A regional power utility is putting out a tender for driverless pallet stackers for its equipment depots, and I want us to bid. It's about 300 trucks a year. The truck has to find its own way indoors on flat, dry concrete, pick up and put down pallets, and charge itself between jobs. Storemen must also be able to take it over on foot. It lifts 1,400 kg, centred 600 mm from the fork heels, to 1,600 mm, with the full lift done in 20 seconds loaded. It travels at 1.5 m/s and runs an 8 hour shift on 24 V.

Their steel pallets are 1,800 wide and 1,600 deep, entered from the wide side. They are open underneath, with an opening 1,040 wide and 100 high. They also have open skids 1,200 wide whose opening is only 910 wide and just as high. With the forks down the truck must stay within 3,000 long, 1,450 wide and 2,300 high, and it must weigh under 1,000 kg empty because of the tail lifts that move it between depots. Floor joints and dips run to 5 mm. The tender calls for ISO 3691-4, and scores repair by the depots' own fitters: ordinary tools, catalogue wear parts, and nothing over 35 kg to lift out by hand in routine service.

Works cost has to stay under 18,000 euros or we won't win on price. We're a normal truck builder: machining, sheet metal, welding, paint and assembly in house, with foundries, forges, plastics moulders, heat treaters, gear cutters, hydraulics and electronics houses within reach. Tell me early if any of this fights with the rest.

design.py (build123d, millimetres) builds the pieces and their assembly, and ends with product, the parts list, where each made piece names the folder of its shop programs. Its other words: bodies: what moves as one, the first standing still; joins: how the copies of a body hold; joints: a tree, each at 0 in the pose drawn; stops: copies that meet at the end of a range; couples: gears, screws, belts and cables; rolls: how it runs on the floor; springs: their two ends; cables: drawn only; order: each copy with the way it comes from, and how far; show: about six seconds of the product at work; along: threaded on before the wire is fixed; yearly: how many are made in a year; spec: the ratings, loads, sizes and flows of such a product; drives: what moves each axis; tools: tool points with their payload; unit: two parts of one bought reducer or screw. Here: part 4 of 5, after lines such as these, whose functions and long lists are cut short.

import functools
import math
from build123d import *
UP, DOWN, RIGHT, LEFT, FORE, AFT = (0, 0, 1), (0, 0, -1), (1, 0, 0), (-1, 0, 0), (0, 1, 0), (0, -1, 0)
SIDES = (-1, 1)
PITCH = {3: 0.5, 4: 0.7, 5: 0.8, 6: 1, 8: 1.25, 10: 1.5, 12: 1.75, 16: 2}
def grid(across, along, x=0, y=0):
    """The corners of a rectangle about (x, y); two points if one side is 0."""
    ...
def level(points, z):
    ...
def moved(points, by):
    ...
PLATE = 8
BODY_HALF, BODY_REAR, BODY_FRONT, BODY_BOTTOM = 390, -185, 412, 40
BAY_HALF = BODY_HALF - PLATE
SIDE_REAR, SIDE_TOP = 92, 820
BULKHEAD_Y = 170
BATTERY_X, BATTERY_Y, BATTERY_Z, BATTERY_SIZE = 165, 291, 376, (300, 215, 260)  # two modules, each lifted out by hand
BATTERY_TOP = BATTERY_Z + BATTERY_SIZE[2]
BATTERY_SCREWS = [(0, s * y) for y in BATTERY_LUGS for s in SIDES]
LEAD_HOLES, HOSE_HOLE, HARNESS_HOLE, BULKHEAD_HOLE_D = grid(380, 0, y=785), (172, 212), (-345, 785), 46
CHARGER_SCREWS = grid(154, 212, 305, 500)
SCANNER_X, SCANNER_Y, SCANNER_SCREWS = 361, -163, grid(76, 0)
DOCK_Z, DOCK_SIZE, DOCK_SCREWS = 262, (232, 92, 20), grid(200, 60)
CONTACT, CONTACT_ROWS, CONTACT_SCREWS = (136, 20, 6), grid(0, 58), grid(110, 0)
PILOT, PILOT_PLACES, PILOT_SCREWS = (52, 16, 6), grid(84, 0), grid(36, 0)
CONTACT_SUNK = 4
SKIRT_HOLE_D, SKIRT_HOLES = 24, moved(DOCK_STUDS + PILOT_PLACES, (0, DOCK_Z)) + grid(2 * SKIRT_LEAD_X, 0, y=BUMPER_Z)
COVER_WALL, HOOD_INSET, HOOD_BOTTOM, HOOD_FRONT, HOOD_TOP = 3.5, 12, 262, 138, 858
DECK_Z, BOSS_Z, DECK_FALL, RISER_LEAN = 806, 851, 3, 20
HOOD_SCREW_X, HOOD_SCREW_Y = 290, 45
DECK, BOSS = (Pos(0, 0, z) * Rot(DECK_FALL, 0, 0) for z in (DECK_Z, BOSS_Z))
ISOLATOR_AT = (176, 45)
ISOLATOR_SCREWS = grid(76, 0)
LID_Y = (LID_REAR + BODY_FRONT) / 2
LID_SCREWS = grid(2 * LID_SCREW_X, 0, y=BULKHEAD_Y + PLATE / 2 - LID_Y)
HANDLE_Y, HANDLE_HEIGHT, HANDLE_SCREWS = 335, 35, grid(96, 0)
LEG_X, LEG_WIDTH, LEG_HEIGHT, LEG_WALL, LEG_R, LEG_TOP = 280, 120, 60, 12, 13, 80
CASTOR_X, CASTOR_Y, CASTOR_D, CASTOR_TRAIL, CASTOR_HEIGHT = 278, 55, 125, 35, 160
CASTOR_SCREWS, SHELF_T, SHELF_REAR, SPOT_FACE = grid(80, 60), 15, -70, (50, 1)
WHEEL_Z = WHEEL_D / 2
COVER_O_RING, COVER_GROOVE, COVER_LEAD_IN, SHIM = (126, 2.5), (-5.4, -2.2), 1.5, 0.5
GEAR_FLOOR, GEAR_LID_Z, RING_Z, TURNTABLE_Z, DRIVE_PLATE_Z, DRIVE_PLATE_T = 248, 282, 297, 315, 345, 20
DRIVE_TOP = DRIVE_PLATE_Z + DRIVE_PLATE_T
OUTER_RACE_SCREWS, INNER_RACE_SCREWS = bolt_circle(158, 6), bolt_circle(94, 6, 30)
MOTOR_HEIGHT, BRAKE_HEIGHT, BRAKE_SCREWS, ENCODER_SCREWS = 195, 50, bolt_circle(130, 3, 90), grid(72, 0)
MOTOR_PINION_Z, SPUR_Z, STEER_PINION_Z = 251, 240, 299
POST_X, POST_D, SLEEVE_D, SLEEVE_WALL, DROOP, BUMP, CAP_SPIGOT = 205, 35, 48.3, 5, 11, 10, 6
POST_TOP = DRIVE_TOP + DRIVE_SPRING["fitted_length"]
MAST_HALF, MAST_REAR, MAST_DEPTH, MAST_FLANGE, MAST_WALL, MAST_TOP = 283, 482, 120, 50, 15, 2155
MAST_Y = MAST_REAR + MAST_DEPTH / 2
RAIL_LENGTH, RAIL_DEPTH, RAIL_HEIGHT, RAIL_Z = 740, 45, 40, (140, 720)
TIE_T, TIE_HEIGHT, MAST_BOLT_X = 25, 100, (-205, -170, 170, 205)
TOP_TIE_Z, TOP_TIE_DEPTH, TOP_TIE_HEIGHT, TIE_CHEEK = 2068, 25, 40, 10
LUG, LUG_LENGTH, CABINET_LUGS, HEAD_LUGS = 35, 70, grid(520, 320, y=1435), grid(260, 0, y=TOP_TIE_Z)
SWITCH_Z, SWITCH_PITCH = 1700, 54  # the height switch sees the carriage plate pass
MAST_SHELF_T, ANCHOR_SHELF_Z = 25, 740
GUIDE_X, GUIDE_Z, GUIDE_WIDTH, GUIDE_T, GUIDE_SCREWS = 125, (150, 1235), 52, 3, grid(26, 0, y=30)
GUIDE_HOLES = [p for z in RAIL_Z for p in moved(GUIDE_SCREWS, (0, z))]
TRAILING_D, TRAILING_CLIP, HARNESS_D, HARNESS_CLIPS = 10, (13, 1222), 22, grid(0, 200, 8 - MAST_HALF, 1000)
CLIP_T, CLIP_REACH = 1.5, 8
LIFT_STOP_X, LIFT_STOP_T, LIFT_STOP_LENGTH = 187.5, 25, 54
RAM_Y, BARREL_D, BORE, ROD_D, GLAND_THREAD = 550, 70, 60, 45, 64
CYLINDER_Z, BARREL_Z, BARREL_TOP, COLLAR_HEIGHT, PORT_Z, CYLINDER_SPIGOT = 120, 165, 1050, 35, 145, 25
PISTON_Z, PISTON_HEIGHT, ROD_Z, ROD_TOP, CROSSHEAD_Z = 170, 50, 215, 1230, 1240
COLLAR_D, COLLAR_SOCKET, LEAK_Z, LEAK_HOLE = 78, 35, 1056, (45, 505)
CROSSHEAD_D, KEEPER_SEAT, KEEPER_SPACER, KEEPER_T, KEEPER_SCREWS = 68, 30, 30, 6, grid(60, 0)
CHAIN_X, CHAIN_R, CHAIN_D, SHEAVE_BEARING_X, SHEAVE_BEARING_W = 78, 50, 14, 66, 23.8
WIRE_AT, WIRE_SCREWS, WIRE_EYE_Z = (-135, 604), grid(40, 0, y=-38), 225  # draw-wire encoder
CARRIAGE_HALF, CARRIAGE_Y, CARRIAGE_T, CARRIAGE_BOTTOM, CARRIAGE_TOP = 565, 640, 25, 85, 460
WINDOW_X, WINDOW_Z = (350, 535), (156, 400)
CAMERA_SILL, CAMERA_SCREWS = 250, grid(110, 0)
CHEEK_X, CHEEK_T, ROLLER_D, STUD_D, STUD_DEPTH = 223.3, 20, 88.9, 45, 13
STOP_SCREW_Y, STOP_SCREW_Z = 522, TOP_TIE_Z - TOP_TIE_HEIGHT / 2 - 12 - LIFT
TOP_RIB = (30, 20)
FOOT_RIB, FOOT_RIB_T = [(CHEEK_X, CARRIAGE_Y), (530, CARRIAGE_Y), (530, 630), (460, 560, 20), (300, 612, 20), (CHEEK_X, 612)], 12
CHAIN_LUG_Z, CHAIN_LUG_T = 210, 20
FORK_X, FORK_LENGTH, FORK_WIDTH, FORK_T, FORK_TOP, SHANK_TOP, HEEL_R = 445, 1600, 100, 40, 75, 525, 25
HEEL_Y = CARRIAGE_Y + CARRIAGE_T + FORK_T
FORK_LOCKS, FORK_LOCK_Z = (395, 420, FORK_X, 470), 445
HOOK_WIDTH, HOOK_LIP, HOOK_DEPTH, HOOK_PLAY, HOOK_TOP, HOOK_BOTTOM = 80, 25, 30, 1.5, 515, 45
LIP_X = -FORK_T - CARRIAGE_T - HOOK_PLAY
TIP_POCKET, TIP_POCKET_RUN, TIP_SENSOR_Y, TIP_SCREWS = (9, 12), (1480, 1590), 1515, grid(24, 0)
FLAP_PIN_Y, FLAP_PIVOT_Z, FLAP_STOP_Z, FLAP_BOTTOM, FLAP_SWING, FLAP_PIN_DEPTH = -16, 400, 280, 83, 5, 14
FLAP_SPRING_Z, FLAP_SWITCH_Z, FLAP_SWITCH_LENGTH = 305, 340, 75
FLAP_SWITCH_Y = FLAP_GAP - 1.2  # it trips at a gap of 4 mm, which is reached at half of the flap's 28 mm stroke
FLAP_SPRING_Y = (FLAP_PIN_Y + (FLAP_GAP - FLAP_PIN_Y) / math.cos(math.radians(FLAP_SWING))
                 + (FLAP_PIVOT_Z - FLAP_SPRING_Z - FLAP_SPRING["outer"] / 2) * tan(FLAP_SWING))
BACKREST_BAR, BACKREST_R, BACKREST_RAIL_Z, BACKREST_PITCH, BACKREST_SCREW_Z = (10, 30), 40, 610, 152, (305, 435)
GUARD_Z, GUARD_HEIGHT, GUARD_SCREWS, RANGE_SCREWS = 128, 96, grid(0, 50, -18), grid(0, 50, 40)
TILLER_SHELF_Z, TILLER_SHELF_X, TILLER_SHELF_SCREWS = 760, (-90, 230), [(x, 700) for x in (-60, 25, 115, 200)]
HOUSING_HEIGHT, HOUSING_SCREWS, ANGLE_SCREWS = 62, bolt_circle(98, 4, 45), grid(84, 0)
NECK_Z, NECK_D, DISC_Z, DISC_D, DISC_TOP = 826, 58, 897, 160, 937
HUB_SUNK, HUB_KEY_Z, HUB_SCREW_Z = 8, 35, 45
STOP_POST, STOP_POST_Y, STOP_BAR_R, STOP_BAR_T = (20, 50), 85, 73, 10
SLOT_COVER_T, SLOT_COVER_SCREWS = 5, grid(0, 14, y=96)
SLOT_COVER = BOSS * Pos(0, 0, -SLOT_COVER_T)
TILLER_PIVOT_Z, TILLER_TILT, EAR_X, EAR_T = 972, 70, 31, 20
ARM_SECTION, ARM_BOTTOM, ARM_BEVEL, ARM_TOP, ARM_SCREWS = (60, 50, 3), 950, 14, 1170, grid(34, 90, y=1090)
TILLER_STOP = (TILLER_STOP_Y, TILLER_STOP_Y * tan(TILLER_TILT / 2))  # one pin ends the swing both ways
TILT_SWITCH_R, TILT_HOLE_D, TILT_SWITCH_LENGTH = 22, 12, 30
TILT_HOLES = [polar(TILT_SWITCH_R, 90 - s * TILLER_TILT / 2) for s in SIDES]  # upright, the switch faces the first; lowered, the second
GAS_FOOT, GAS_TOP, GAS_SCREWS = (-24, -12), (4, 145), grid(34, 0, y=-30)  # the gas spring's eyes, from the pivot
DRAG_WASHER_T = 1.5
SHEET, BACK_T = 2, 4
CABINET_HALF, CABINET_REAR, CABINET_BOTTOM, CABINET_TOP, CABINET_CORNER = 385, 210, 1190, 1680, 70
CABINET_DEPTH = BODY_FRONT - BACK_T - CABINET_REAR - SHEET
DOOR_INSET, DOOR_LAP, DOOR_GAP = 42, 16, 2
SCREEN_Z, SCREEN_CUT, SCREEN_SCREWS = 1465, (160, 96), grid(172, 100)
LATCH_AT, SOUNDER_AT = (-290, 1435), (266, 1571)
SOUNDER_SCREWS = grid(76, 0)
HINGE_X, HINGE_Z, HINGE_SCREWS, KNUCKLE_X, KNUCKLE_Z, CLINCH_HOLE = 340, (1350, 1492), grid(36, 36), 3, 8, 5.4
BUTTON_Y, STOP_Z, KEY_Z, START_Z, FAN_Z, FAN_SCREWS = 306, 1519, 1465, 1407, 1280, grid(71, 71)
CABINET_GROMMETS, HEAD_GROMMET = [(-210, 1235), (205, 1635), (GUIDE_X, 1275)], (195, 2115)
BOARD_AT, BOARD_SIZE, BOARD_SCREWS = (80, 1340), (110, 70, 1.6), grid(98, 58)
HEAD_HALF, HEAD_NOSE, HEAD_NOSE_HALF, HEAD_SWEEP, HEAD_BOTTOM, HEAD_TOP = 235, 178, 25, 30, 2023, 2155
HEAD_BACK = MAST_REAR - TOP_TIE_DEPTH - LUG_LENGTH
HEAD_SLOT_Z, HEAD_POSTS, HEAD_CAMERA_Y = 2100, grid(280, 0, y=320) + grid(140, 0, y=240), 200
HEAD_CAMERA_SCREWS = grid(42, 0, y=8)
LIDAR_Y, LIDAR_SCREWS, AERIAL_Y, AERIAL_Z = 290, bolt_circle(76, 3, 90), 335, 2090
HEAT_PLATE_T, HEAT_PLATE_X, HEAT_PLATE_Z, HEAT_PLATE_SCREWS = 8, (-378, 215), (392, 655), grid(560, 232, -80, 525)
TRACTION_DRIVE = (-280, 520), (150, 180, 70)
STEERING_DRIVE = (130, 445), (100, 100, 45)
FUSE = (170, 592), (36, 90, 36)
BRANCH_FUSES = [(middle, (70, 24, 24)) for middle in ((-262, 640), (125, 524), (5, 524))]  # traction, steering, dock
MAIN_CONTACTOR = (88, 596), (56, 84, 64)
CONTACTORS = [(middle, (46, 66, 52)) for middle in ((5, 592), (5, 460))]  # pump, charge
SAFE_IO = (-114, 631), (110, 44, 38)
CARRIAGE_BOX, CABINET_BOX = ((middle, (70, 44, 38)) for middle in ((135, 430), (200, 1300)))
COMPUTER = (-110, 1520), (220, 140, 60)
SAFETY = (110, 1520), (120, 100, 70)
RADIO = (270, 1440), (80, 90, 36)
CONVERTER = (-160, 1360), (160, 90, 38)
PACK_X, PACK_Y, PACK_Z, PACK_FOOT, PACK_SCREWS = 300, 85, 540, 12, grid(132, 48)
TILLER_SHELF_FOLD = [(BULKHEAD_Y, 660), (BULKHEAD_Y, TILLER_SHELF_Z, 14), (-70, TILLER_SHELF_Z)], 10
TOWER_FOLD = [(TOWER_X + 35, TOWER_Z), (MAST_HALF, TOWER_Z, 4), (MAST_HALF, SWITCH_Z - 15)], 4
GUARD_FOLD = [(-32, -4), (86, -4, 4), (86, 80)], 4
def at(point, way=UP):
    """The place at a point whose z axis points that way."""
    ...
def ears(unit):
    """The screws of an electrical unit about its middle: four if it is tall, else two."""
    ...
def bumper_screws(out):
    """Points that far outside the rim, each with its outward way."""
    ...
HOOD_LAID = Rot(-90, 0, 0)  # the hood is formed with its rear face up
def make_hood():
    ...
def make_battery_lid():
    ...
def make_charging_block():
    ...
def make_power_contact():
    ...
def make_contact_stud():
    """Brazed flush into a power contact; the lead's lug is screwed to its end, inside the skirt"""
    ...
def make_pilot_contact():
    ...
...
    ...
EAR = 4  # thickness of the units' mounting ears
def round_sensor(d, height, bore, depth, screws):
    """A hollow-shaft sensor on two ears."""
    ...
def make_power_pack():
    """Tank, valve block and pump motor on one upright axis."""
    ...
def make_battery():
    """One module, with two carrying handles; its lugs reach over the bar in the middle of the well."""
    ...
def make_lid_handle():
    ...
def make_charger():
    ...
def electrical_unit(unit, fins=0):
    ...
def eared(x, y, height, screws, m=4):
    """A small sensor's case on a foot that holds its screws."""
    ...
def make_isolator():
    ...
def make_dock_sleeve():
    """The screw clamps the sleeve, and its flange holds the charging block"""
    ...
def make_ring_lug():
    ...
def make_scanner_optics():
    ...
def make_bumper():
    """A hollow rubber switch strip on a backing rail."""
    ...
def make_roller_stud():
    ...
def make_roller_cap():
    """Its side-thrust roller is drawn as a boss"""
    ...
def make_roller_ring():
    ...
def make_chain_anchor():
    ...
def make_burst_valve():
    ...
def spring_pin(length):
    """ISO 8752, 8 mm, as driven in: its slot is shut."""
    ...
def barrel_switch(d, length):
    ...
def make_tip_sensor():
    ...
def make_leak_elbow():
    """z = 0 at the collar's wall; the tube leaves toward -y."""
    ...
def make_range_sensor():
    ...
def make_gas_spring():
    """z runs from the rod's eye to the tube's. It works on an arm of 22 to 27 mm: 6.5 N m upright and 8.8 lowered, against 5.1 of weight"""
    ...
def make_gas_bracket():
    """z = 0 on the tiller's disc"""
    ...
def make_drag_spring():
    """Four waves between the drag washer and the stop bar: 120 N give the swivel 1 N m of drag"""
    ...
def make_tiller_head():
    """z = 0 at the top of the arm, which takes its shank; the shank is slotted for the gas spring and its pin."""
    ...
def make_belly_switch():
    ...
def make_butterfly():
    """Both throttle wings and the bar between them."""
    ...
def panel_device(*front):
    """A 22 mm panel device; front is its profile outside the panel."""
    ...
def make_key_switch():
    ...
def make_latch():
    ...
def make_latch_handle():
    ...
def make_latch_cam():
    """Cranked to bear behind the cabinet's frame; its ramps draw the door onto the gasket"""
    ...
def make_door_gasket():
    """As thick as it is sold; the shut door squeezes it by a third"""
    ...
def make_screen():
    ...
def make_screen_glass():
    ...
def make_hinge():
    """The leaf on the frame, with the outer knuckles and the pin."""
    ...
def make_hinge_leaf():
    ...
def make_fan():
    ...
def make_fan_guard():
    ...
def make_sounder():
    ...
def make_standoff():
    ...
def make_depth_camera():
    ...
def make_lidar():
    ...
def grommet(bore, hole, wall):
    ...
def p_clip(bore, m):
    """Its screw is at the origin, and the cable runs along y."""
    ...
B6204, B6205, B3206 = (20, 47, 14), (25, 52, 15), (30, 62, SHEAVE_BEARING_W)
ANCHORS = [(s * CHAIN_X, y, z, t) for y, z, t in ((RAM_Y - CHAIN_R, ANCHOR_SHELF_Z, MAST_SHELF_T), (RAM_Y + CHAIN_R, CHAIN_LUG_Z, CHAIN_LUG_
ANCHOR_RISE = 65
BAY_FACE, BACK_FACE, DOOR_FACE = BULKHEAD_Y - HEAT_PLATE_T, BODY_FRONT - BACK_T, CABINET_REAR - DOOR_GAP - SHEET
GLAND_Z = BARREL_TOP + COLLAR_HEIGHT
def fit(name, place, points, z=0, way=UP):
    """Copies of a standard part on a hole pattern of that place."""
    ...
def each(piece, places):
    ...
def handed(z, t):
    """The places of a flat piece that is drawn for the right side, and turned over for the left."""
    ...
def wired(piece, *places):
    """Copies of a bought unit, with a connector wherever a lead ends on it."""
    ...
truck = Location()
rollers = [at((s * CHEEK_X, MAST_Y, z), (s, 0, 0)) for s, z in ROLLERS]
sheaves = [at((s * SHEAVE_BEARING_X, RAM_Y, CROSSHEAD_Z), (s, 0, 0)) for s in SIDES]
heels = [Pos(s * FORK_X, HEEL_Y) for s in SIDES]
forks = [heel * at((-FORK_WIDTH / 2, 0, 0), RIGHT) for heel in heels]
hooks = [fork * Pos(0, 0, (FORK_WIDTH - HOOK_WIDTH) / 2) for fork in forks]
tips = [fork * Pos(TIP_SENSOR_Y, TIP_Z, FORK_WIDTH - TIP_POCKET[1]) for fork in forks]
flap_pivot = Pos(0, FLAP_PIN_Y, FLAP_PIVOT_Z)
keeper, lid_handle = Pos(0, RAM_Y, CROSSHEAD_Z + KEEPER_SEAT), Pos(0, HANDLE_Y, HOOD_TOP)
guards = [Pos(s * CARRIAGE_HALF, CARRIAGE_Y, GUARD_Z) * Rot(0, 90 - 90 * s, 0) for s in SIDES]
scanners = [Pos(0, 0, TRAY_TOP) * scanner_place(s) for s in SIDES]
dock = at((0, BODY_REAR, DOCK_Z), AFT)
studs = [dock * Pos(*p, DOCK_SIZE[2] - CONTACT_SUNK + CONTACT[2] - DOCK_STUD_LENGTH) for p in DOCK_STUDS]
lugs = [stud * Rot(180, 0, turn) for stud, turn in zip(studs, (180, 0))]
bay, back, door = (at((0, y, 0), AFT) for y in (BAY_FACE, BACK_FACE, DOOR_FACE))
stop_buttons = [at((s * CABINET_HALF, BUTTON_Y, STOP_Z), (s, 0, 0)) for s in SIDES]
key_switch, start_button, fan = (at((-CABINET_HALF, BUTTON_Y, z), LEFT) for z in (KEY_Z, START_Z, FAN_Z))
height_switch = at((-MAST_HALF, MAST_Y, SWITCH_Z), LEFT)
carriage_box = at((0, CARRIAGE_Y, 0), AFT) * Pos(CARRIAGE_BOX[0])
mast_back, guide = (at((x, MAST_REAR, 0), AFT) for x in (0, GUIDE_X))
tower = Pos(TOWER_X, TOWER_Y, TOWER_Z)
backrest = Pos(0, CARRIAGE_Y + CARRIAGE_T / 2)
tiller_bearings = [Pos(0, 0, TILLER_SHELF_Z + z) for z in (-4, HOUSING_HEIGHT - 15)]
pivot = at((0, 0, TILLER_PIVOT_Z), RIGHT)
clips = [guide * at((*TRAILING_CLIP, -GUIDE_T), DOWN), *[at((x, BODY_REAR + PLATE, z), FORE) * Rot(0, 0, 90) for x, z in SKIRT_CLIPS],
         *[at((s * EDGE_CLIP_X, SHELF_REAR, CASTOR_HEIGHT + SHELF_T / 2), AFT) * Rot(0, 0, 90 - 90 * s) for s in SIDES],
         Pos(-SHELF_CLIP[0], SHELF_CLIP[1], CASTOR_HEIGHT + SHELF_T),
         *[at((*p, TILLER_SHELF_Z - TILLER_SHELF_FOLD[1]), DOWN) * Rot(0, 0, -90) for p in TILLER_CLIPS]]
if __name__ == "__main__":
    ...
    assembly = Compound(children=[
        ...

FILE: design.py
        *each(make_drive_spring(), [Pos(s * POST_X, 0, DRIVE_TOP) for s in SIDES]),  # Drive spring
        *each(make_spring_cap(), [Pos(s * POST_X, 0, POST_TOP) for s in SIDES]),  # Spring cap
        *fit("Post screw", truck, grid(2 * POST_X, 0), CASTOR_HEIGHT + SPOT_FACE[1], DOWN),  # Post screw
        *fit("Cap screw", truck, grid(2 * POST_X, 0), POST_TOP + 12),  # Cap screw

        *wired(make_power_pack(), Pos(PACK_X, PACK_Y, PACK_Z)),  # Power pack
        *fit("Pack screw", at((PACK_X, BULKHEAD_Y, PACK_Z), AFT), PACK_SCREWS, PACK_FOOT),  # Pack screw
        at((0, BULKHEAD_Y, 0), AFT) * make_heat_plate(),  # Heat plate-1
        *fit("Heat plate screw", bay, HEAT_PLATE_SCREWS),  # Heat plate screw
        *wired(electrical_unit(TRACTION_DRIVE), bay * Pos(TRACTION_DRIVE[0])),  # Traction controller
        *wired(electrical_unit(STEERING_DRIVE, 7), bay * Pos(STEERING_DRIVE[0])),  # Steering driver
        *wired(electrical_unit(FUSE), bay * Pos(FUSE[0])),  # Main fuse
        *wired(electrical_unit(BRANCH_FUSES[0]), bay * Pos(BRANCH_FUSES[0][0])),  # Traction fuse
        *wired(electrical_unit(BRANCH_FUSES[1]), bay * Pos(BRANCH_FUSES[1][0])),  # Steering fuse
        *wired(electrical_unit(BRANCH_FUSES[2]), bay * Pos(BRANCH_FUSES[2][0])),  # Dock fuse
        *wired(electrical_unit(MAIN_CONTACTOR), bay * Pos(MAIN_CONTACTOR[0])),  # Main contactor
        *wired(electrical_unit(CONTACTORS[0]), bay * Pos(CONTACTORS[0][0])),  # Pump contactor
        *wired(electrical_unit(CONTACTORS[1]), bay * Pos(CONTACTORS[1][0])),  # Charge contactor
        *wired(electrical_unit(SAFE_IO), bay * Pos(SAFE_IO[0])),  # Safety module
        *wired(electrical_unit(CARRIAGE_BOX), carriage_box),  # Terminal box
        *fit("Box screw", carriage_box, ears(CARRIAGE_BOX), EAR),  # Box screw
        *fit("Bay screw", bay, BAY_SCREWS, EAR),  # Bay screw
        *wired(make_battery(), *[Pos(s * BATTERY_X, BATTERY_Y, BATTERY_Z) * Rot(0, 0, 90 - 90 * s) for s in SIDES]),  # Battery
        *fit("Battery screw", Pos(0, BATTERY_Y), BATTERY_SCREWS, BATTERY_TOP),  # Battery screw
        *wired(make_charger(), at((-BAY_HALF, 0, 0), RIGHT)),  # Charger
        *fit("Charger screw", at((-BODY_HALF, 0, 0), RIGHT), CHARGER_SCREWS, 0, DOWN),  # Charger screw
        *each(grommet(36, BULKHEAD_HOLE_D, PLATE), [at((x, y, z), AFT) for y, more in ((BULKHEAD_Y + PLATE, LEAD_HOLES), (BODY_FRONT, []))
                                                    for x, z in (HOSE_HOLE, HARNESS_HOLE, *more)]),  # Bulkhead grommet
        *each(grommet(19, SKIRT_HOLE_D, PLATE), [at((x, BODY_REAR + PLATE, z), AFT) for x, z in SKIRT_HOLES]),  # Skirt grommet
        dock * make_charging_block(),  # Charging block-1
        *each(make_dock_sleeve(), [dock * Pos(p) for p in DOCK_SCREWS]),  # Dock sleeve
        *fit("Dock screw", dock, DOCK_SCREWS, DOCK_SIZE[2] - 8),  # Dock screw
        *each(make_power_contact(), [dock * Rot(0, 0, turn) * Pos(*CONTACT_ROWS[1], DOCK_SIZE[2] - CONTACT_SUNK) for turn in (180, 0)]),  # Power contact
        *each(make_contact_stud(), studs),  # Contact stud
        *each(make_ring_lug(), lugs),  # Ring lug
        *each(standard("Lug screw"), [lug * Pos(0, 0, 2) for lug in lugs]),  # Lug screw
        *each(make_pilot_contact(), [dock * Pos(*p, DOCK_SIZE[2] - CONTACT_SUNK) for p in PILOT_PLACES]),  # Pilot contact
        *[screw for places, screws in ((CONTACT_ROWS, CONTACT_SCREWS), (PILOT_PLACES, PILOT_SCREWS)) for p in places
          for screw in fit("Contact screw", dock * Pos(p), screws, DOCK_SIZE[2] - CONTACT_SUNK + CONTACT[2])],  # Contact screw
        *each(eared(60, 60, 58, SCANNER_SCREWS), scanners),  # Safety scanner
        *each(make_scanner_optics(), scanners),  # Scanner window
        *[screw for scanner in scanners for screw in fit("Scanner screw", scanner, SCANNER_SCREWS, EAR)],  # Scanner screw
        truck * make_bumper(),  # Bumper-1
        *each(standard("Bumper screw"), [at(*screw) for screw in bumper_screws(EAR)]),  # Bumper screw
        HOOD_LAID.inverse() * make_hood(),  # Hood-1
        *each(ring(6.4, 18, 1.5), [DECK * Pos(s * HOOD_SCREW_X, HOOD_SCREW_Y) for s in SIDES]),  # Hood washer
        *fit("Hood screw", DECK, grid(2 * HOOD_SCREW_X, 0, y=HOOD_SCREW_Y), 1.5),  # Hood screw
        Pos(0, LID_Y, SIDE_TOP) * make_battery_lid(),  # Battery lid-1
        lid_handle * make_lid_handle(),  # Lid handle-1
        *each(ring(4.3, 12, 1), [Pos(x, LID_Y + y, HOOD_TOP) for x, y in LID_SCREWS]
              + [lid_handle * Pos(*p, -COVER_WALL - 1) for p in HANDLE_SCREWS]),  # Lid washer
        *fit("Handle screw", lid_handle, HANDLE_SCREWS, -COVER_WALL - 1, DOWN),  # Handle screw
        *fit("Lid screw", Pos(0, LID_Y), LID_SCREWS, HOOD_TOP + 1),  # Lid screw

        *each(make_upright(), [Pos(s * MAST_HALF, MAST_Y, LEG_TOP) * Rot(0, 0, 90 * s) for s in SIDES]),  # Upright
        *each(make_mast_tie(), [at((0, MAST_REAR, z), AFT) for z in RAIL_Z]),  # Mast tie
        *fit("Mast bolt", mast_back, [(x, z) for z in RAIL_Z for x in MAST_BOLT_X], 0, DOWN),  # Mast bolt
        at((0, MAST_REAR - TOP_TIE_DEPTH / 2, TOP_TIE_Z), RIGHT) * make_top_tie(),  # Top tie-1
        *each(make_tie_cheek(), [at((s * (MAST_HALF + TIE_CHEEK / 2), MAST_REAR, TOP_TIE_Z), FORE) for s in SIDES]),  # Tie cheek
        *each(make_lift_stop(), [at((s * LIFT_STOP_X, MAST_REAR, TOP_TIE_Z), FORE) for s in SIDES]),  # Lift stop
        *each(make_mast_lug(), [at((x, MAST_REAR, z), AFT) for x, z in CABINET_LUGS] + [at((x, MAST_REAR - TOP_TIE_DEPTH, z), AFT) for x, z in HEAD_LUGS]),  # Mast lug
        Pos(0, 0, CYLINDER_Z - MAST_SHELF_T) * make_cylinder_shelf(),  # Cylinder shelf-1
        Pos(0, 0, ANCHOR_SHELF_Z) * make_anchor_shelf(),  # Anchor shelf-1
        Pos(GUIDE_X, MAST_REAR) * make_cable_guide(),  # Cable guide-1
        *fit("Guide screw", guide, GUIDE_HOLES, -GUIDE_T, DOWN),  # Guide screw
        *fit("Clip nut", guide, [TRAILING_CLIP]),  # Clip nut
        *each(p_clip(TRAILING_D, 4), clips),  # Cable clip
        *each(standard("Clip screw"), [clip * Pos(0, 0, CLIP_T) for clip in clips]),  # Clip screw
        *each(p_clip(HARNESS_D, 6), [mast_back * Pos(p) * Rot(0, 0, 180) for p in HARNESS_CLIPS]),  # Harness clip
        *fit("Harness screw", mast_back, HARNESS_CLIPS, CLIP_T),  # Harness screw
        height_switch * eared(38, 48, 22, grid(SWITCH_PITCH, 0), 6),  # Height switch-1
        *fit("Switch screw", height_switch, grid(SWITCH_PITCH, 0), EAR),  # Switch screw
        Pos(*WIRE_AT, CYLINDER_Z) * eared(56, 56, 56, WIRE_SCREWS),  # Height encoder-1
        *fit("Wire screw", Pos(WIRE_AT), WIRE_SCREWS, CYLINDER_Z + EAR),  # Wire screw

        Pos(0, RAM_Y, CYLINDER_Z) * make_cylinder_base(),  # Cylinder base-1
        Pos(0, RAM_Y, BARREL_Z) * make_barrel(),  # Barrel-1
        Pos(0, RAM_Y, BARREL_TOP) * make_cylinder_collar(),  # Cylinder collar-1
        Pos(0, RAM_Y, GLAND_Z) * make_gland(),  # Gland-1
        Pos(0, RAM_Y, GLAND_Z + 8) * ring(ROD_D, 55, 7),  # Rod wiper-1
        at((0, RAM_Y, CYLINDER_Z - MAST_SHELF_T), DOWN) * standard("Cylinder screw"),  # Cylinder screw-1
        at((32, RAM_Y, PORT_Z), RIGHT) * make_burst_valve(),  # Burst valve-1
        at((0, RAM_Y - COLLAR_D / 2, LEAK_Z), AFT) * make_leak_elbow(),  # Leak elbow-1
        Pos(0, RAM_Y, PISTON_Z) * make_piston(),  # Piston-1
        Pos(0, RAM_Y, PISTON_Z + 8) * round_part((50, 0), (52.5, 0), (55, 4), (58.5, 0), (BORE + 1.4, 0), (BORE - 1, 7.3), (50, 7.3)),  # Piston seal-1
        Pos(0, RAM_Y, PISTON_Z + 28) * slit_ring(55, BORE - 0.35, 9.7),  # Guide ring-1
        Pos(0, RAM_Y, ROD_Z) * make_rod(),  # Rod-1
        Pos(0, RAM_Y, ROD_Z + 24) * standard("Piston stud"),  # Piston stud-1
        Pos(0, RAM_Y, ROD_TOP + 16) * standard("Rod screw"),  # Rod screw-1
        at((0, RAM_Y, CROSSHEAD_Z), RIGHT) * make_crosshead(),  # Crosshead-1
        *each(make_sheave(), sheaves),  # Sheave
        *each(inner_ring(*B3206), sheaves),  # Sheave bearing inner
        *each(outer_ring(*B3206), sheaves),  # Sheave bearing outer
        *each(slit_ring(28.6, 37, 1.5), [sheave * Pos(0, 0, B3206[2]) for sheave in sheaves]),  # Sheave circlip
        *each(slit_ring(54, 65, 2), [sheave * Pos(0, 0, B3206[2]) for sheave in sheaves]),  # Bore circlip
        *each(ring(6.4, 12, KEEPER_SPACER), [keeper * Pos(p) for p in KEEPER_SCREWS]),  # Keeper spacer
        keeper * Pos(0, 0, KEEPER_SPACER) * make_chain_keeper(),  # Chain keeper-1
        *fit("Keeper screw", keeper, KEEPER_SCREWS, KEEPER_SPACER + KEEPER_T),  # Keeper screw
        *each(make_chain_anchor(), [Pos(x, y, z + ANCHOR_RISE) for x, y, z, _ in ANCHORS]),  # Chain anchor
        *each(standard("Anchor nut"), [Pos(x, y, z + t) for x, y, z, t in ANCHORS] + [at((x, y, z), DOWN) for x, y, z, _ in ANCHORS]),  # Anchor nut

        at((0, CARRIAGE_Y + CARRIAGE_T, 0), AFT) * make_carriage_plate(),  # Carriage plate-1
        *each(make_carriage_cheek(), [at((x, 0, 0), RIGHT) for x in (-CHEEK_X, CHEEK_X - CHEEK_T)]),  # Carriage cheek
        *each(make_top_rib(), [at((0, CARRIAGE_Y - TOP_RIB[0] / 2, WINDOW_Z[1] + TOP_RIB[1] / 2), (s, 0, 0)) for s in SIDES]),  # Top rib
        *each(make_foot_rib(), handed(WINDOW_Z[0] - FOOT_RIB_T, FOOT_RIB_T)),  # Foot rib
        *each(standard("Stop screw"), [at((s * (CHEEK_X - CHEEK_T), STOP_SCREW_Y, STOP_SCREW_Z), (-s, 0, 0)) for s in SIDES]),  # Stop screw
        *each(make_chain_lug(), [Pos(s * CHAIN_X, RAM_Y + CHAIN_R, CHAIN_LUG_Z) for s in SIDES]),  # Chain lug
        *each(make_roller_stud(), rollers),  # Roller stud
        *each(make_roller_ring(), rollers),  # Roller ring
        *each(make_roller_cap(), rollers),  # Roller cap
        at((WIRE_AT[0], CARRIAGE_Y - 25, WIRE_EYE_Z), AFT) * standard("Eye screw"),  # Eye screw-1
        at((WIRE_AT[0], CARRIAGE_Y, WIRE_EYE_Z), AFT) * standard("Eye nut"),  # Eye nut-1
        backrest * Pos(0, 0, CAMERA_SILL) * eared(92, 25, 28, CAMERA_SCREWS),  # Pallet camera-1
        *fit("Camera screw", backrest, CAMERA_SCREWS, CAMERA_SILL + EAR),  # Camera screw
        *each(make_fork(), forks),  # Fork
        *each(make_upper_hook(), hooks),  # Upper hook
        *each(make_lower_hook(), hooks),  # Lower hook
        *fit("Fork screw", at((0, HEEL_Y + LIP_X, FORK_LOCK_Z), AFT), grid(2 * FORK_X, 0), HOOK_LIP),  # Fork screw
        *each(make_pallet_flap(), [heel * flap_pivot * Rot(FLAP_SWING, 0, 0) * flap_pivot.inverse() for heel in heels]),  # Pallet flap
        *each(spring_pin(20), [heel * at((s * (FORK_WIDTH / 2 - FLAP_PIN_DEPTH), FLAP_PIN_Y, z), (s, 0, 0))
                               for heel in heels for z in (FLAP_PIVOT_Z, FLAP_STOP_Z) for s in SIDES]),  # Flap pin
        *each(make_flap_spring(), [heel * at((0, FLAP_SPRING_Y, FLAP_SPRING_Z), AFT) for heel in heels]),  # Flap spring
        *each(barrel_switch(12, FLAP_SWITCH_LENGTH), [heel * at((0, FLAP_SWITCH_Y, FLAP_SWITCH_Z), AFT) for heel in heels]),  # Flap switch
        *each(standard("Switch nut"), [heel * at((0, -FORK_T, FLAP_SWITCH_Z), AFT) for heel in heels]),  # Switch nut
        *each(make_tip_sensor(), tips),  # Tip sensor
        *[screw for tip in tips for screw in fit("Tip screw", tip, TIP_SCREWS, 8)],  # Tip screw
        backrest * make_backrest_hoop(),  # Backrest hoop-1
        backrest * at((0, 0, BACKREST_RAIL_Z), RIGHT) * make_backrest_rail(),  # Backrest rail-1
        *each(make_backrest_bar(), [backrest * Pos(k * BACKREST_PITCH, 0, BACKREST_RAIL_Z + BACKREST_BAR[0] / 2) for k in range(-3, 4)]),  # Backrest bar
        *each(standard("Backrest screw"), [backrest * at((s * (CARRIAGE_HALF + BACKREST_BAR[0]), 0, z), (s, 0, 0))
                                           for s in SIDES for z in BACKREST_SCREW_Z]),  # Backrest screw
        *each(make_sensor_guard(), guards),  # Sensor guard
        *each(make_range_sensor(), [guard * at((0, 0, 0), FORE) for guard in guards]),  # Range sensor
        *[screw for guard in guards for screw in fit("Guard screw", guard * at((0, 0, 0), AFT), GUARD_SCREWS, GUARD_FOLD[1])],  # Guard screw
        *[screw for guard in guards for screw in fit("Range screw", guard * at((0, 0, 0), AFT), RANGE_SCREWS, GUARD_FOLD[1])],  # Range screw

        at((0, 0, 0), RIGHT) * make_tiller_shelf(),  # Tiller shelf-1
        *fit("Shelf screw", at((0, BULKHEAD_Y, 0), AFT), TILLER_SHELF_SCREWS, TILLER_SHELF_FOLD[1]),  # Shelf screw
        Pos(*ISOLATOR_AT, TILLER_SHELF_Z) * make_isolator(),  # Isolator-1
        *fit("Isolator screw", Pos(ISOLATOR_AT), ISOLATOR_SCREWS, TILLER_SHELF_Z + EAR),  # Isolator screw
        Pos(0, 0, TILLER_SHELF_Z) * make_tiller_housing(),  # Tiller housing-1
        *fit("Housing screw", truck, HOUSING_SCREWS, TILLER_SHELF_Z + 10),  # Housing screw
        *each(inner_ring(*B6205), tiller_bearings),  # Tiller bearing inner
        *each(outer_ring(*B6205), tiller_bearings),  # Tiller bearing outer
        Pos(0, 0, TILLER_SHELF_Z) * make_tiller_spindle(),  # Tiller spindle-1
        at((0, 0, TILLER_SHELF_Z - 4), DOWN) * slit_ring(23.9, 32, 1.2),  # Tiller circlip-1
        at((0, 0, TILLER_SHELF_Z - TILLER_SHELF_FOLD[1]), DOWN) * round_sensor(70, 16, 25.1, 16, ANGLE_SCREWS),  # Tiller encoder-1
        *fit("Angle screw", truck, ANGLE_SCREWS, TILLER_SHELF_Z - TILLER_SHELF_FOLD[1] - EAR, DOWN),  # Angle screw
        Pos(11, 0, NECK_Z + HUB_KEY_Z) * key(8, 7, 36),  # Tiller key-1
        Pos(0, 0, TILLER_SHELF_Z + HOUSING_HEIGHT) * ring(58.4, 70, DRAG_WASHER_T),  # Drag washer-1
        Pos(0, 0, TILLER_SHELF_Z + HOUSING_HEIGHT + DRAG_WASHER_T) * make_drag_spring(),  # Drag spring-1
        Pos(0, 0, NECK_Z) * make_tiller_hub(),  # Tiller hub-1
        Pos(0, 0, NECK_Z) * make_stop_bar(),  # Stop bar-1
        Pos(0, STOP_POST_Y, TILLER_SHELF_Z) * make_stop_post(),  # Stop post-1
        SLOT_COVER * make_slot_cover(),  # Slot cover-1
        *fit("Slot cover screw", BOSS, SLOT_COVER_SCREWS),  # Slot cover screw
        Pos(0, 0, DISC_Z) * make_tiller_disc(),  # Tiller disc-1
        at((0, 23, NECK_Z + HUB_SCREW_Z), FORE) * standard("Hub set screw"),  # Hub set screw-1
        pivot * Pos(0, 0, -EAR_X - EAR_T) * make_tiller_ear(),  # Tiller ear-1
        pivot * Pos(0, 0, EAR_X) * make_switch_ear(),  # Switch ear-1
        pivot * Pos(*TILT_HOLES[0], EAR_X) * barrel_switch(8, TILT_SWITCH_LENGTH),  # Tilt switch-1
        pivot * Pos(*TILT_HOLES[0], EAR_X + EAR_T) * standard("Tilt nut"),  # Tilt nut-1
        *each(ring(16.2, 26, 0.8), [pivot * at((0, 0, s * EAR_X), (0, 0, -s)) for s in SIDES]),  # Thrust washer
        at((0, 0, TILLER_PIVOT_Z), RIGHT) * make_tiller_pin(),  # Tiller pin-1
        *fit("Ear set screw", truck, grid(2 * EAR_X + EAR_T, 0), TILLER_PIVOT_Z + 16),  # Ear set screw
        at((-50, TILLER_STOP[0], TILLER_PIVOT_Z + TILLER_STOP[1]), RIGHT) * standard("Tiller stop pin"),  # Tiller stop pin-1
        Pos(0, 0, DISC_TOP) * make_gas_bracket(),  # Gas spring bracket-1
        *fit("Bracket screw", truck, GAS_SCREWS, DISC_TOP + 3),  # Bracket screw
        pivot * Pos(*GAS_FOOT, -9) * spring_pin(18),  # Foot pin-1
        at((0, GAS_FOOT[0], TILLER_PIVOT_Z + GAS_FOOT[1]), tuple(Vector(0, *GAS_TOP) - Vector(0, *GAS_FOOT))) * make_gas_spring(),  # Gas spring-1
        pivot * Pos(*GAS_TOP, -ARM_SECTION[0] / 2) * spring_pin(ARM_SECTION[0]),  # Eye pin-1
        Pos(0, 0, TILLER_PIVOT_Z) * make_tiller_arm(),  # Tiller arm-1
        Pos(0, 0, ARM_TOP) * make_tiller_head(),  # Tiller head-1
        Pos(0, 0, ARM_TOP) * make_belly_switch(),  # Belly switch-1
        Pos(0, 0, ARM_TOP) * make_butterfly(),  # Butterfly-1
        *fit("Tiller screw", at((0, 0, 0), AFT), ARM_SCREWS, ARM_SECTION[1] / 2),  # Tiller screw

        at((0, BODY_FRONT, 0), AFT) * make_cabinet_back(),  # Cabinet back-1
        back * make_cabinet_shell(),  # Cabinet shell-1
        Pos(0, BACK_FACE - CABINET_DEPTH / 2, CABINET_BOTTOM) * make_cabinet_floor(),  # Cabinet floor-1
        at((0, CABINET_REAR + SHEET, 0), AFT) * make_cabinet_frame(),  # Cabinet frame-1
        at((0, CABINET_REAR, 0), AFT) * make_door_gasket(),  # Door gasket-1
        at((0, CABINET_REAR - DOOR_GAP, 0), AFT) * make_cabinet_door(),  # Cabinet door-1
        *fit("Cabinet screw", back, CABINET_LUGS),  # Cabinet screw
        *each(grommet(32, 40, BACK_T), [at((x, BODY_FRONT, z), AFT) for x, z in CABINET_GROMMETS] + [at((HEAD_GROMMET[0], HEAD_BACK, HEAD_GROMMET[1]), AFT)]),  # Grommet
        *wired(electrical_unit(COMPUTER, 15), back * Pos(COMPUTER[0])),  # Vehicle computer
        *wired(electrical_unit(SAFETY), back * Pos(SAFETY[0])),  # Safety controller
        *wired(electrical_unit(RADIO), back * Pos(RADIO[0])),  # Network radio
        *wired(electrical_unit(CONVERTER, 11), back * Pos(CONVERTER[0])),  # Converter
        *wired(electrical_unit(CABINET_BOX), back * Pos(CABINET_BOX[0])),  # Junction box
        *fit("Unit screw", back, CABINET_SCREWS, EAR),  # Unit screw

        *each(make_standoff(), [back * Pos(p) for p in moved(BOARD_SCREWS, BOARD_AT)]),  # Standoff
        back * Pos(*BOARD_AT, 10) * make_signal_board(),  # Signal board-1
        *fit("Board screw", back * Pos(BOARD_AT), BOARD_SCREWS, 10 + BOARD_SIZE[2]),  # Board screw
        *each(panel_device((56, 0), (56, 3), (30, 5), (30, 14), (0, 14)), stop_buttons),  # Stop switch
        *each(round_part((0, 14), (24, 14), (24, 20), (40, 24), (40, 36, 7), (0, 36)), stop_buttons),  # Emergency stop button
        key_switch * make_key_switch(),  # Key switch-1
        start_button * panel_device((29, 0), (29, 8), (23, 8), (23, 12, 2), (0, 12)),  # Start button-1
        *each(ring(22, 30, 5), [p * at((0, 0, -SHEET), DOWN) for p in (*stop_buttons, key_switch, start_button)]
              + [tower * at((0, 0, -TOWER_FOLD[1]), DOWN), door * at((*LATCH_AT, -SHEET), DOWN)]),  # Panel nut
        fan * at((0, 0, -SHEET), DOWN) * make_fan(),  # Fan-1
        fan * at((0, 0, -SHEET - 25), DOWN) * make_fan_guard(),  # Fan guard-1
        *fit("Fan screw", fan, FAN_SCREWS),  # Fan screw
        *fit("Fan screw", fan, FAN_SCREWS, -2 * SHEET - 25, DOWN),  # Fan screw
        door * Pos(0, SCREEN_Z) * make_screen(),  # Screen-1
        door * Pos(0, SCREEN_Z) * make_screen_glass(),  # Screen glass-1
        *fit("Screen screw", door * Pos(0, SCREEN_Z), SCREEN_SCREWS, -SHEET, DOWN),  # Screen screw
        door * at((*SOUNDER_AT, -SHEET), DOWN) * make_sounder(),  # Sounder-1
        *fit("Sounder screw", door * Pos(SOUNDER_AT), SOUNDER_SCREWS),  # Sounder screw
        door * Pos(LATCH_AT) * make_latch(),  # Latch-1
        door * Pos(LATCH_AT) * make_latch_handle(),  # Latch handle-1
        door * Pos(LATCH_AT) * make_latch_cam(),  # Latch cam-1
        door * at((*LATCH_AT, -17.2), DOWN) * standard("Cam screw"),  # Cam screw-1
        *each(standard("Clinch nut"), [door * at(p, DOWN) for p in level(hinge_screws(-1), -SHEET) + level(hinge_screws(1), -2 * SHEET - DOOR_GAP)]),  # Clinch nut
        *each(make_hinge_leaf(), [door * Pos(HINGE_X, z) for z in HINGE_Z]),  # Hinge leaf
        *each(make_hinge(), [door * Pos(HINGE_X, z) for z in HINGE_Z]),  # Hinge
        *fit("Leaf screw", door, hinge_screws(-1), EAR),  # Leaf screw
        *fit("Hinge screw", door, hinge_screws(1), EAR),  # Hinge screw

        Pos(0, 0, HEAD_BOTTOM) * make_head_floor(),  # Head floor-1
        Pos(0, 0, HEAD_BOTTOM + SHEET) * make_head_wall(),  # Head wall-1
        at((0, HEAD_BACK, 0), AFT) * make_head_back(),  # Head back-1
        Pos(0, 0, HEAD_TOP - BACK_T) * make_head_top(),  # Head top-1
        *each(make_head_post(), [Pos(*p, HEAD_BOTTOM + SHEET) for p in HEAD_POSTS]),  # Head post
        *fit("Head screw", at((0, HEAD_BACK, 0), AFT), HEAD_LUGS, BACK_T),  # Head screw
        *fit("Head floor screw", truck, HEAD_POSTS + moved(HEAD_CAMERA_SCREWS, (0, HEAD_CAMERA_Y)), HEAD_BOTTOM, DOWN),  # Head floor screw
        *fit("Head top screw", truck, HEAD_POSTS, HEAD_TOP),  # Head top screw
        Pos(0, HEAD_CAMERA_Y, HEAD_BOTTOM + SHEET) * make_depth_camera(),  # Depth camera-1
        Pos(0, LIDAR_Y, HEAD_TOP) * make_lidar(),  # Lidar-1
        *fit("Lidar screw", Pos(0, LIDAR_Y), LIDAR_SCREWS, HEAD_TOP - BACK_T, DOWN),  # Lidar screw
        *each(round_part((0, -10), (6, -10), (6, 0), (13, 0), (13, 22), (10, 24), (8, 100, 3), (0, 100)),
              [at((s * HEAD_HALF, AERIAL_Y, AERIAL_Z), (s, 0, 0)) for s in SIDES]),  # Aerial
        *each(standard("Aerial nut"), [at((s * (HEAD_HALF - SHEET), AERIAL_Y, AERIAL_Z), (-s, 0, 0)) for s in SIDES]),  # Aerial nut
        at((0, MAST_Y, 0), AFT) * make_tower_bracket(),  # Tower bracket-1
        *fit("Tower screw", at((MAST_HALF, MAST_Y, SWITCH_Z), RIGHT), grid(SWITCH_PITCH, 0), TOWER_FOLD[1]),  # Tower screw
        tower * round_part((0, -14), (22, -14), (22, 0), (52, 0), (52, 42), (0, 42)),  # Tower base-1
        tower * round_part((0, 42), (54, 42, 2), (54, 86, 2), (0, 86)),  # Tower green lamp-1
        tower * round_part((0, 86), (54, 86, 2), (54, 127), (51, 129), (54, 131), (54, 172, 6), (0, 172)),  # Tower upper lamps-1
    ])


# ======================================================================================== Pieces

BLACK, RED, HEAD_RED, GREY = "#24272d paint", "#b0181f paint", "#a81c30 paint", "#55595e paint"
S355, S235, DC01, C45, CRMO = "structural steel S355", "mild steel S235", "steel DC01", "steel C45", "alloy steel 42CrMo4"


def made(material, finish, *names, **more):
    return {name: {"folder": name.lower().replace(" ", "_"), "material": material, "finish": finish, **more} for name in names}


def bought(what, *parts):
    """One unit; each of its parts is (name, finish, grams), and may end with further words."""
    return {name: {"bought": what, "finish": finish, "grams": grams, **(more[0] if more else {})} for name, finish, grams, *more in parts}


def threads(m, length, places, way=UP, male=False, pitch=None):
    return {"threads": [{"male": male, "d": m, "pitch": pitch or PITCH[m], "from": Vector(p), "to": Vector(p) + Vector(way) * length} for p in places]}


def bearing(name, what, grams, inner=0.4):
    return bought(what, (f"{name} inner", "steel", inner * grams), (f"{name} outer", "steel", (1 - inner) * grams))


ORIGIN = [(0, 0, 0)]
PANEL_NECK, PANEL_NUT = threads(22, 14, ORIGIN, DOWN, True, 1), threads(22, 5, ORIGIN, pitch=1)
NBR, EPDM, TYRE, CLIP = {"material": "rubber NBR"}, {"material": "rubber EPDM"}, {"material": "polyurethane"}, {"material": "spring steel", "flexible": True}

PIECES = {
    **made(S355, BLACK, "Leg", "Leg cheek", "Leg nose", "Rear bulkhead", "Front bulkhead", "Battery floor", "Left side plate", "Right side plate",
           "Castor shelf", "Mast rail", "Mast tie", "Top tie", "Tie cheek", "Mast lug", "Cylinder shelf", "Anchor shelf", "Barrel",
           "Cylinder base", "Carriage plate", "Carriage cheek", "Chain lug", "Tiller hub", "Tiller disc", "Tiller ear", "Stop bar", "Stop post",
           "Drive plate", "Guide sleeve", "Battery bar", "Lift stop", "Top rib", "Foot rib", "Switch ear"),
    **made("structural steel 18MnNb6", BLACK, "Upright"),
    **made(S235, BLACK, "Skirt", "Bumper tray", "Bumper rim", "Hood bracket", "Backrest hoop", "Backrest rail", "Backrest bar", "Sensor guard",
           "Tiller shelf", "Tiller arm", "Cable guide", "Tower bracket", "Cabinet back", "Scanner roof", "Chain keeper"),
    **made(DC01, BLACK, "Pallet flap", "Cabinet shell", "Cabinet floor", "Cabinet frame", "Cabinet door"),
    **made(DC01, HEAD_RED, "Head floor", "Head wall"),
    **made(S235, HEAD_RED, "Head back", "Head top"),
    **made(S235, RED, "Slot cover"),
    **made("ABS", RED, "Hood", "Battery lid"),
    **made(CRMO, "#34373c paint", "Fork"),
    **made(S355, "#34373c paint", "Upper hook", "Lower hook"),
    **made(CRMO, "blackened steel", "Wheel shaft", "Steering pinion", "Ring gear", "Crosshead"),
    **made("case-hardening steel 16MnCr5", "steel", "Motor pinion", "Spur wheel"),
    **made(C45, "blackened steel", "Spring cap", "Pinion sleeve", "Sheave", "Piston", "Tiller housing", "Tiller spindle", "Bogie pin", "Tiller pin"),
    **made("hardened shaft steel", "blackened steel", "Load axle"),
    **made(S355, "zinc steel", "Bogie plate", "Gear lid"),
    **made("cast iron", GREY, "Gear case", "Gear head", "Case cover"),
    **made("spring steel", "blackened steel", "Drive spring", "Flap spring"),
    **made("aluminium 6061-T6", "aluminium", "Heat plate", "Head post"),
    **made("hardened shaft steel", "chrome", "Rod", "Guide post"),
    **made("acetal (POM)", "#129648 plastic", "Charging block"),
    **made("copper", "copper", "Power contact", "Pilot contact", "Contact stud"),
    **made("FR4", "green", "Signal board"),
    **made("cast iron", "blackened steel", "Gland", **threads(GLAND_THREAD, 13, [(0, 0, -18)], UP, True, 1.5)),
    **made(S355, BLACK, "Cylinder collar", **threads(GLAND_THREAD, 18, [(0, 0, COLLAR_HEIGHT)], DOWN, pitch=1.5)),
    **{name: {"bought": what} for name, what in STANDARD.items()},
    **{name: {"bought": STANDARD[name], "finish": "zinc steel"} for name in ("Charger screw", "Tiller screw")},
    **{f"{name} bearing {part}": {"bought": f"BEARING {size}"} for name, size in (("Load", 6204), ("Tiller", 6205)) for part in ("inner", "outer")},
    **bearing("Wheel bearing", "taper roller bearing 32008, 40 x 68 x 19", 270, inner=0.7),
    **bearing("Layshaft bearing", "taper roller bearing 30204, 20 x 47 x 15.25", 125, inner=0.68),
    **bearing("Sheave bearing", "double-row ball bearing 3206-2RS, 30 x 62 x 23.8", 290),
    **bought("sealed four-point ball slewing bearing 70 x 180 x 30", ("Turntable outer", "steel", 2300),
             ("Turntable inner", "steel", 1900, threads(8, 20, level(INNER_RACE_SCREWS, DRIVE_PLATE_Z - TURNTABLE_Z), DOWN))),
    **bought("combined mast roller bearing 45 x 88.9 x 57, weld-on stud", ("Roller ring", "steel", 800), ("Roller stud", "steel", 720),
             ("Roller cap", "steel", 100)),
    "Cover O-ring": {"bought": "ORING {}x{}".format(*COVER_O_RING)},
    **bought("DIN 988 shim 45 x 55 x 0.5", ("Bearing shim", "steel", 3)),  # each is picked from 0.1 to 1 mm by the bevel pair's contact pattern
    **bought("DIN 988 shim 55 x 68 x 0.5", ("Wheel shim", "steel", 5)),  # picked likewise, for backlash and preload
    **bought("thin all-metal self-locking nut M16 x 1.5", ("Layshaft nut", "zinc steel", 20, threads(16, 9, ORIGIN, pitch=1.5))),
    **bought("wrapped steel and PTFE plain bush 35 x 39 x 30", ("Guide bush", "steel", 50)),
    **bought("DIN 988 support ring 20 x 28 x 2", ("Support ring", "steel", 5)),
    **bought("DIN 471 circlip 40 x 1.75", ("Wheel circlip", "blackened steel", 6, CLIP)),
    **bought("DIN 471 circlip 30 x 1.5, zinc flake", ("Sheave circlip", "zinc steel", 3, CLIP)),
    **bought("DIN 472 circlip 62 x 2", ("Bore circlip", "zinc steel", 11, CLIP)),
    **bought("DIN 471 circlip 25 x 1.2", ("Tiller circlip", "blackened steel", 2, CLIP)),
    **bought("DIN 471 circlip 14 x 1", ("Motor circlip", "blackened steel", 1, CLIP)),
    **bought("DIN 6885 parallel key 12 x 8 x 36", ("Crown key", "steel", 25)),
    **bought("DIN 6885 parallel key 8 x 7 x 36", ("Tiller key", "steel", 15)),
    **bought("DIN 6885 parallel key 6 x 6 x 22", ("Spur key", "steel", 6), ("Brake key", "steel", 6), ("Steering key", "steel", 6)),
    **bought("DIN 6885 parallel key 5 x 5 x 16", ("Motor key", "steel", 3)),
    # The shaft seals and the wiper are drawn as fitted, without their lips' squeeze
    **bought("DIN 3760 shaft seal 48 x 62 x 8", ("Wheel seal", "black rubber", 19, NBR)),
    **bought("DIN 3760 shaft seal 20 x 35 x 7", ("Motor seal", "black rubber", 8, NBR)),
    **bought("cased rod wiper 45 x 55 x 7", ("Rod wiper", "black rubber", 14, NBR)),
    **bought("piston lip seal 60 x 50 x 7.3", ("Piston seal", "black rubber", 7, NBR)),
    **bought("split piston guide ring 60 x 55 x 9.7", ("Guide ring", "#7a5230 plastic", 6, {"material": "PTFE"})),
    **bought("filler and breather plug M10", ("Breather plug", "brass", 20, threads(10, 10, ORIGIN, DOWN, True))),
    **bought("hose burst valve M18 x 1.5, shuts at 25 L/min", ("Burst valve", "zinc steel", 70, threads(18, 11, ORIGIN, DOWN, True, 1.5))),
    **bought("leaf chain anchor bolt M16 for BL534, with pin", ("Chain anchor", "zinc steel", 210, threads(16, 90, ORIGIN, DOWN, True))),
    **bought("swivel castor 125 x 50, polyurethane, 550 kg", ("Castor plate", "zinc steel", 700), ("Castor fork", "zinc steel", 1100),
             ("Castor wheel", "#c99a5b plastic", 1500, TYRE)),
    **bought("load wheel 80 x 70, polyurethane on steel, 500 kg", ("Load wheel", "#c99a5b plastic", 750, TYRE)),
    **bought("drive wheel 230 x 75, polyurethane on iron, 5 holes", ("Drive rim", GREY, 4400), ("Drive tyre", "#c99a5b plastic", 1300, TYRE)),
    **bought("spiral bevel reducer set 7:42, module 3, lapped pair", ("Crown wheel", "steel", 1600),
             ("Bevel pinion", "steel", 300, threads(16, 12, [(0, 0, SPUR_Z - WHEEL_Z + 27)], UP, True, 1.5))),
    **bought("AC traction motor 24 V 1.5 kW, 3000 rpm, 4.8 N m", ("Traction rotor", "steel", 6200),
             ("Traction motor", "aluminium", 10500, threads(6, 16, level(BRAKE_SCREWS, MOTOR_HEIGHT), DOWN))),
    **bought("spring-applied brake 24 V 25 W, 16 N m", ("Brake disc", "steel", 400),
             ("Traction brake", "blackened steel", 2600, threads(4, 12, level(ENCODER_SCREWS, BRAKE_HEIGHT), DOWN))),
    **bought("hollow-shaft safety encoder 24 V, 1024 lines, two outputs", ("Traction encoder", "black plastic", 250)),
    **bought("planetary servo gear motor 24 V 400 W, 60 rpm, 45 N m, with two-channel multi-turn absolute encoder",
             ("Steering servo", "dark grey paint", 3700), ("Steering output", "steel", 480)),
    **bought("hydraulic power pack 24 V 3 kW, gear pump 15 L/min empty and 10 at 120 bar, 3 L tank with breather, check, 150 bar relief and proportional lowering valves",
             ("Power pack", GREY, 19000)),
    **bought("LiFePO4 battery 24 V 90 Ah, with plug-in terminals, fuse, BMS protection and thermistors", ("Battery", "#2f4f7f paint", 29000)),
    **bought("on-board charger 24 V 30 A, double insulated, with fused mains inlet and drive-away interlock contact",
             ("Charger", "dark grey paint", 3200, threads(6, 14, CHARGER_SCREWS))),
    **bought("AC motor controller 24 V 200 A, CAN, safe torque off, brake and valve outputs", ("Traction controller", "black plastic", 1900)),
    **bought("servo driver 24 V 50 A, CAN, safe torque off", ("Steering driver", "aluminium", 550)),
    **bought("fuse 300 A in holder, with 15 A control fuse", ("Main fuse", "black plastic", 180)),
    **bought("MIDI fuse 125 A in holder", ("Traction fuse", "black plastic", 50)),
    **bought("MIDI fuse 40 A in holder", ("Steering fuse", "black plastic", 50)),
    **bought("MIDI fuse 125 A in covered holder", ("Dock fuse", "black plastic", 50)),
    **bought("sensor terminal box, 8 M12 sockets, 24 V", ("Terminal box", "black plastic", 160)),
    **bought("junction box for a hybrid cable, 24 V", ("Junction box", "black plastic", 120)),
    **bought("remote safety I/O module 24 V 4 W, CANopen Safety, with encoder inputs and force-guided contacts", ("Safety module", "#e3c21c plastic", 280)),
    **bought("contactor 24 V 400 A, with mirror contact", ("Main contactor", "black plastic", 900)),
    **bought("contactor 24 V 250 A, with mirror contact", ("Pump contactor", "black plastic", 480)),
    **bought("contactor 24 V 150 A", ("Charge contactor", "black plastic", 430)),
    **bought("crimp ring lug 16 mm2 for M6", ("Ring lug", "nickel", 10, {"material": "copper"})),
    **bought("emergency battery isolator switch 400 A", ("Isolator", "#c0181c plastic", 520)),
    **bought("safety laser scanner 24 V 4 W, 270 degrees", ("Safety scanner", "#2472b8 paint", 200), ("Scanner window", "black plastic", 50)),
    **bought("safety edge 34 x 44 on rail, bent to order", ("Bumper", "black rubber", 2200, EPDM)),
    **bought("diffuse photoelectric switch 24 V, 150 mm", ("Height switch", "black plastic", 90)),
    **bought("draw-wire encoder 24 V, 2 m, two channels", ("Height encoder", "aluminium", 400)),
    **bought("pallet depth camera 24 V 4 W", ("Pallet camera", "aluminium", 120)),
    **bought("inductive proximity switch M12 x 1, 24 V, 4 mm", ("Flap switch", "nickel", 30, threads(12, FLAP_SWITCH_LENGTH, ORIGIN, UP, True, 1))),
    **bought("inductive safety switch M8 x 1, 24 V, 2 mm", ("Tilt switch", "nickel", 10, threads(8, TILT_SWITCH_LENGTH, ORIGIN, UP, True, 1))),
    **bought("flat photoelectric sensor 24 V", ("Tip sensor", "black plastic", 6)),
    **bought("time-of-flight range sensor 24 V 5 W, with two safety outputs", ("Range sensor", "black plastic", 500, threads(6, 12, RANGE_SCREWS))),
    **bought("hollow-shaft angle encoder 24 V, two channels", ("Tiller encoder", "black plastic", 110)),
    **bought("gas spring 6/15, 300 N, 40 mm stroke, 162 between eyes, damped to 0.03 m/s on extension", ("Gas spring", "black paint", 85, {"material": "steel"})),
    **bought("gas spring foot bracket for an 8 mm eye", ("Gas spring bracket", "zinc steel", 45)),
    **bought("ISO 8752 spring pin 8 x 18", ("Foot pin", "blackened steel", 4)),
    **bought("ISO 8752 spring pin 8 x 20", ("Flap pin", "blackened steel", 5)),
    **bought("ISO 8752 spring pin 8 x 60", ("Eye pin", "blackened steel", 14)),
    **bought("polymer thrust washer 16 x 26 x 0.8", ("Thrust washer", "black plastic", 0.4, {"material": "acetal (POM)"})),
    **bought("polymer thrust washer 58 x 70 x 1.5", ("Drag washer", "black plastic", 2.5, {"material": "acetal (POM)"})),
    **bought("wave spring washer 59 x 69 x 0.6, 120 N at 2.5 mm", ("Drag spring", "blackened steel", 5, CLIP)),
    **bought("push-in elbow M8 x 1 for 6 mm tube", ("Leak elbow", "nickel", 18, threads(8, 6, ORIGIN, DOWN, True, 1))),
    **bought("steel spacer 6.4 x 12 x 30", ("Keeper spacer", "zinc steel", 19)),
    **bought("bow handle 96 x 35", ("Lid handle", "chrome", 55, threads(4, 10, HANDLE_SCREWS))),
    **bought("CAN tiller head 24 V with throttle and belly switch", ("Belly switch", "#c2303c plastic", 80), ("Butterfly", "#e6a317 plastic", 70),
             ("Tiller head", "black plastic", 1350, threads(6, 14, [(x, ARM_SECTION[2] - ARM_SECTION[1] / 2, z - ARM_TOP) for x, z in ARM_SCREWS], FORE))),
    **bought("sealing washer 6.4 x 18 x 1.5", ("Hood washer", "black rubber", 1, EPDM)),
    **bought("ISO 7093 washer 4.3 x 12 x 1", ("Lid washer", "blackened steel", 1)),
    **bought("flanged compression limiter M6 x 12", ("Dock sleeve", "zinc steel", 3)),
    **bought("rubber grommet 32 x 40", ("Grommet", "black rubber", 8, EPDM)),
    **bought("rubber grommet 36 x 46", ("Bulkhead grommet", "black rubber", 14, EPDM)),
    **bought("rubber grommet 19 x 24", ("Skirt grommet", "black rubber", 4, EPDM)),
    **bought("rubber-lined P-clip 10 mm", ("Cable clip", "zinc steel", 5)),
    **bought("rubber-lined P-clip 22 mm", ("Harness clip", "zinc steel", 10)),
    **bought("self-adhesive foam sealing strip 10 x 3", ("Door gasket", "black rubber", 10, {"material": "foam"})),
    **bought("wire finger guard for an 80 mm fan", ("Fan guard", "zinc steel", 15)),
    **bought("vehicle computer 24 V 30 W, 2 CAN, 4 Ethernet, isolated I/O", ("Vehicle computer", "aluminium", 1700)),
    **bought("two-channel safety controller 24 V 6 W", ("Safety controller", "#e3c21c plastic", 450)),
    **bought("Ethernet switch and Wi-Fi client 24 V 6 W, for external antennas", ("Network radio", "dark grey paint", 380)),
    **bought("isolated DC-DC converter 24 V to 24 V, 8 A", ("Converter", "aluminium", 650)),
    **bought("male-female standoff M3 x 10", ("Standoff", "brass", 2, {"threads": threads(3, BACK_T, ORIGIN, DOWN, True)["threads"]
                                                                       + threads(3, 7, [(0, 0, 10)], DOWN)["threads"]})),
    **bought("emergency stop switch 22 mm, two contacts", ("Stop switch", "#e3c21c plastic", 55, PANEL_NECK), ("Emergency stop button", "#c8201e plastic", 15)),
    **bought("key switch 22 mm", ("Key switch", "chrome", 60, PANEL_NECK)),
    **bought("lit push button 22 mm, 24 V", ("Start button", "#22d060 plastic", 35, PANEL_NECK)),
    **bought("panel ring nut M22 x 1", ("Panel nut", "zinc steel", 10, PANEL_NUT)),
    **bought("fan 80 x 25, 24 V 2 W", ("Fan", "black plastic", 80, threads(4, 25, FAN_SCREWS))),
    **bought("7 inch touch screen 24 V 7 W", ("Screen", "black plastic", 520, threads(4, 9, SCREEN_SCREWS)), ("Screen glass", "#a8ecf5 plastic", 35)),
    **bought("sounder 24 V 3 W", ("Sounder", "black plastic", 110, threads(4, 8, SOUNDER_SCREWS))),
    **bought("swing-handle cabinet latch with detent", ("Latch", "chrome", 140, PANEL_NECK), ("Latch handle", "chrome", 60, threads(4, 10, [(0, 0, -17)]))),
    **bought("cranked latch cam, 6 mm square", ("Latch cam", "zinc steel", 25)),
    **bought("cabinet hinge 54 x 60", ("Hinge", "black paint", 70), ("Hinge leaf", "black paint", 55)),
    **bought("obstacle depth camera 24 V 4 W", ("Depth camera", "black plastic", 110, threads(4, 8, HEAD_CAMERA_SCREWS))),
    **bought("360 degree navigation lidar 24 V 12 W", ("Lidar", "#1d4666 paint", 900, threads(4, 8, LIDAR_SCREWS))),
    **bought("Wi-Fi stud antenna", ("Aerial", "black plastic", 20, threads(6, 10, ORIGIN, DOWN, True))),
    **bought("three-tier LED tower lamp 24 V 4 W", ("Tower base", "#c9cbc8 plastic", 90, PANEL_NECK), ("Tower green lamp", "#35f08a plastic", 50),
             ("Tower upper lamps", "#e4e8e4 plastic", 100)),
}


# ======================================================================================== Order of assembly

BODIES = {"frame": []}


def copies(name, count, first=1):
    return [f"{name}-{k}" for k in range(first, first + count)]


def put(names, way=None, travel=60, body="frame", **more):
    """One step; its copies are entered under the body that they move with (or one body for each)."""
    names = [names] if isinstance(names, str) else names
    names = [n if n[0] == "@" or n[-1].isdigit() else f"{n}-1" for n in names]
    for name, owner in zip(names, [body] * len(names) if isinstance(body, str) else body):
        if name[0] != "@":
            BODIES.setdefault(owner, []).append(name)
    return {"put": names, **({"from": way, "travel": travel} if way else {}), **more}


def unit(name, way, travel, *steps, **more):
    """Built aside, then put in as one."""
    return [{"group": name, "steps": list(steps)}, put("@" + name, way, travel, **more)]


def rings(name, k, way, inner, outer, travel=60):
    return put([f"{name} inner-{k}", f"{name} outer-{k}"], way, travel, (inner, outer))


def outward(name, each_side=1, travel=60, body="frame"):
    """The left copies from the left, then the right ones from the right."""
    return [put(copies(name, each_side, 1 + k * each_side), way, travel, body) for k, way in enumerate((LEFT, RIGHT))]


def bogie_steps(k):
    bogie, steps = f"bogie {k}", []
    for w in (2 * k - 1, 2 * k):
        wheel = f"load wheel {w}"
        steps += [put(f"Load axle-{w}", RIGHT, body=bogie), put(f"Support ring-{2 * w - 1}", RIGHT, 100, bogie),
                  *unit(wheel, RIGHT, 100, put(f"Load wheel-{w}", body=wheel), rings("Load bearing", 2 * w - 1, LEFT, bogie, wheel),
                        rings("Load bearing", 2 * w, RIGHT, bogie, wheel)),
                  put(f"Support ring-{2 * w}", RIGHT, body=bogie)]
    return unit(bogie, None, 0, put(f"Bogie plate-{2 * k - 1}", body=bogie), *steps, put(f"Bogie plate-{2 * k}", RIGHT, body=bogie),
                put(copies("Axle set screw", 4, 4 * k - 3), UP, body=bogie), path=[[0, 12, 0], [0, 0, 120]])


def fork_steps(k, way):
    on = "carriage"
    return unit(f"fork {k}", way, 250, put(f"Fork-{k}", body=on), put([f"Upper hook-{k}", f"Lower hook-{k}"], AFT, body=on),
                put(f"Tip sensor-{k}", RIGHT, body=on), put(copies("Tip screw", 2, 2 * k - 1), RIGHT, body=on))


def clip_steps(count, first, way):
    return [put(copies(name, count, first), way, 20) for name in ("Cable clip", "Clip screw")]


DECK_UP = (0, -math.sin(math.radians(DECK_FALL)), math.cos(math.radians(DECK_FALL)))
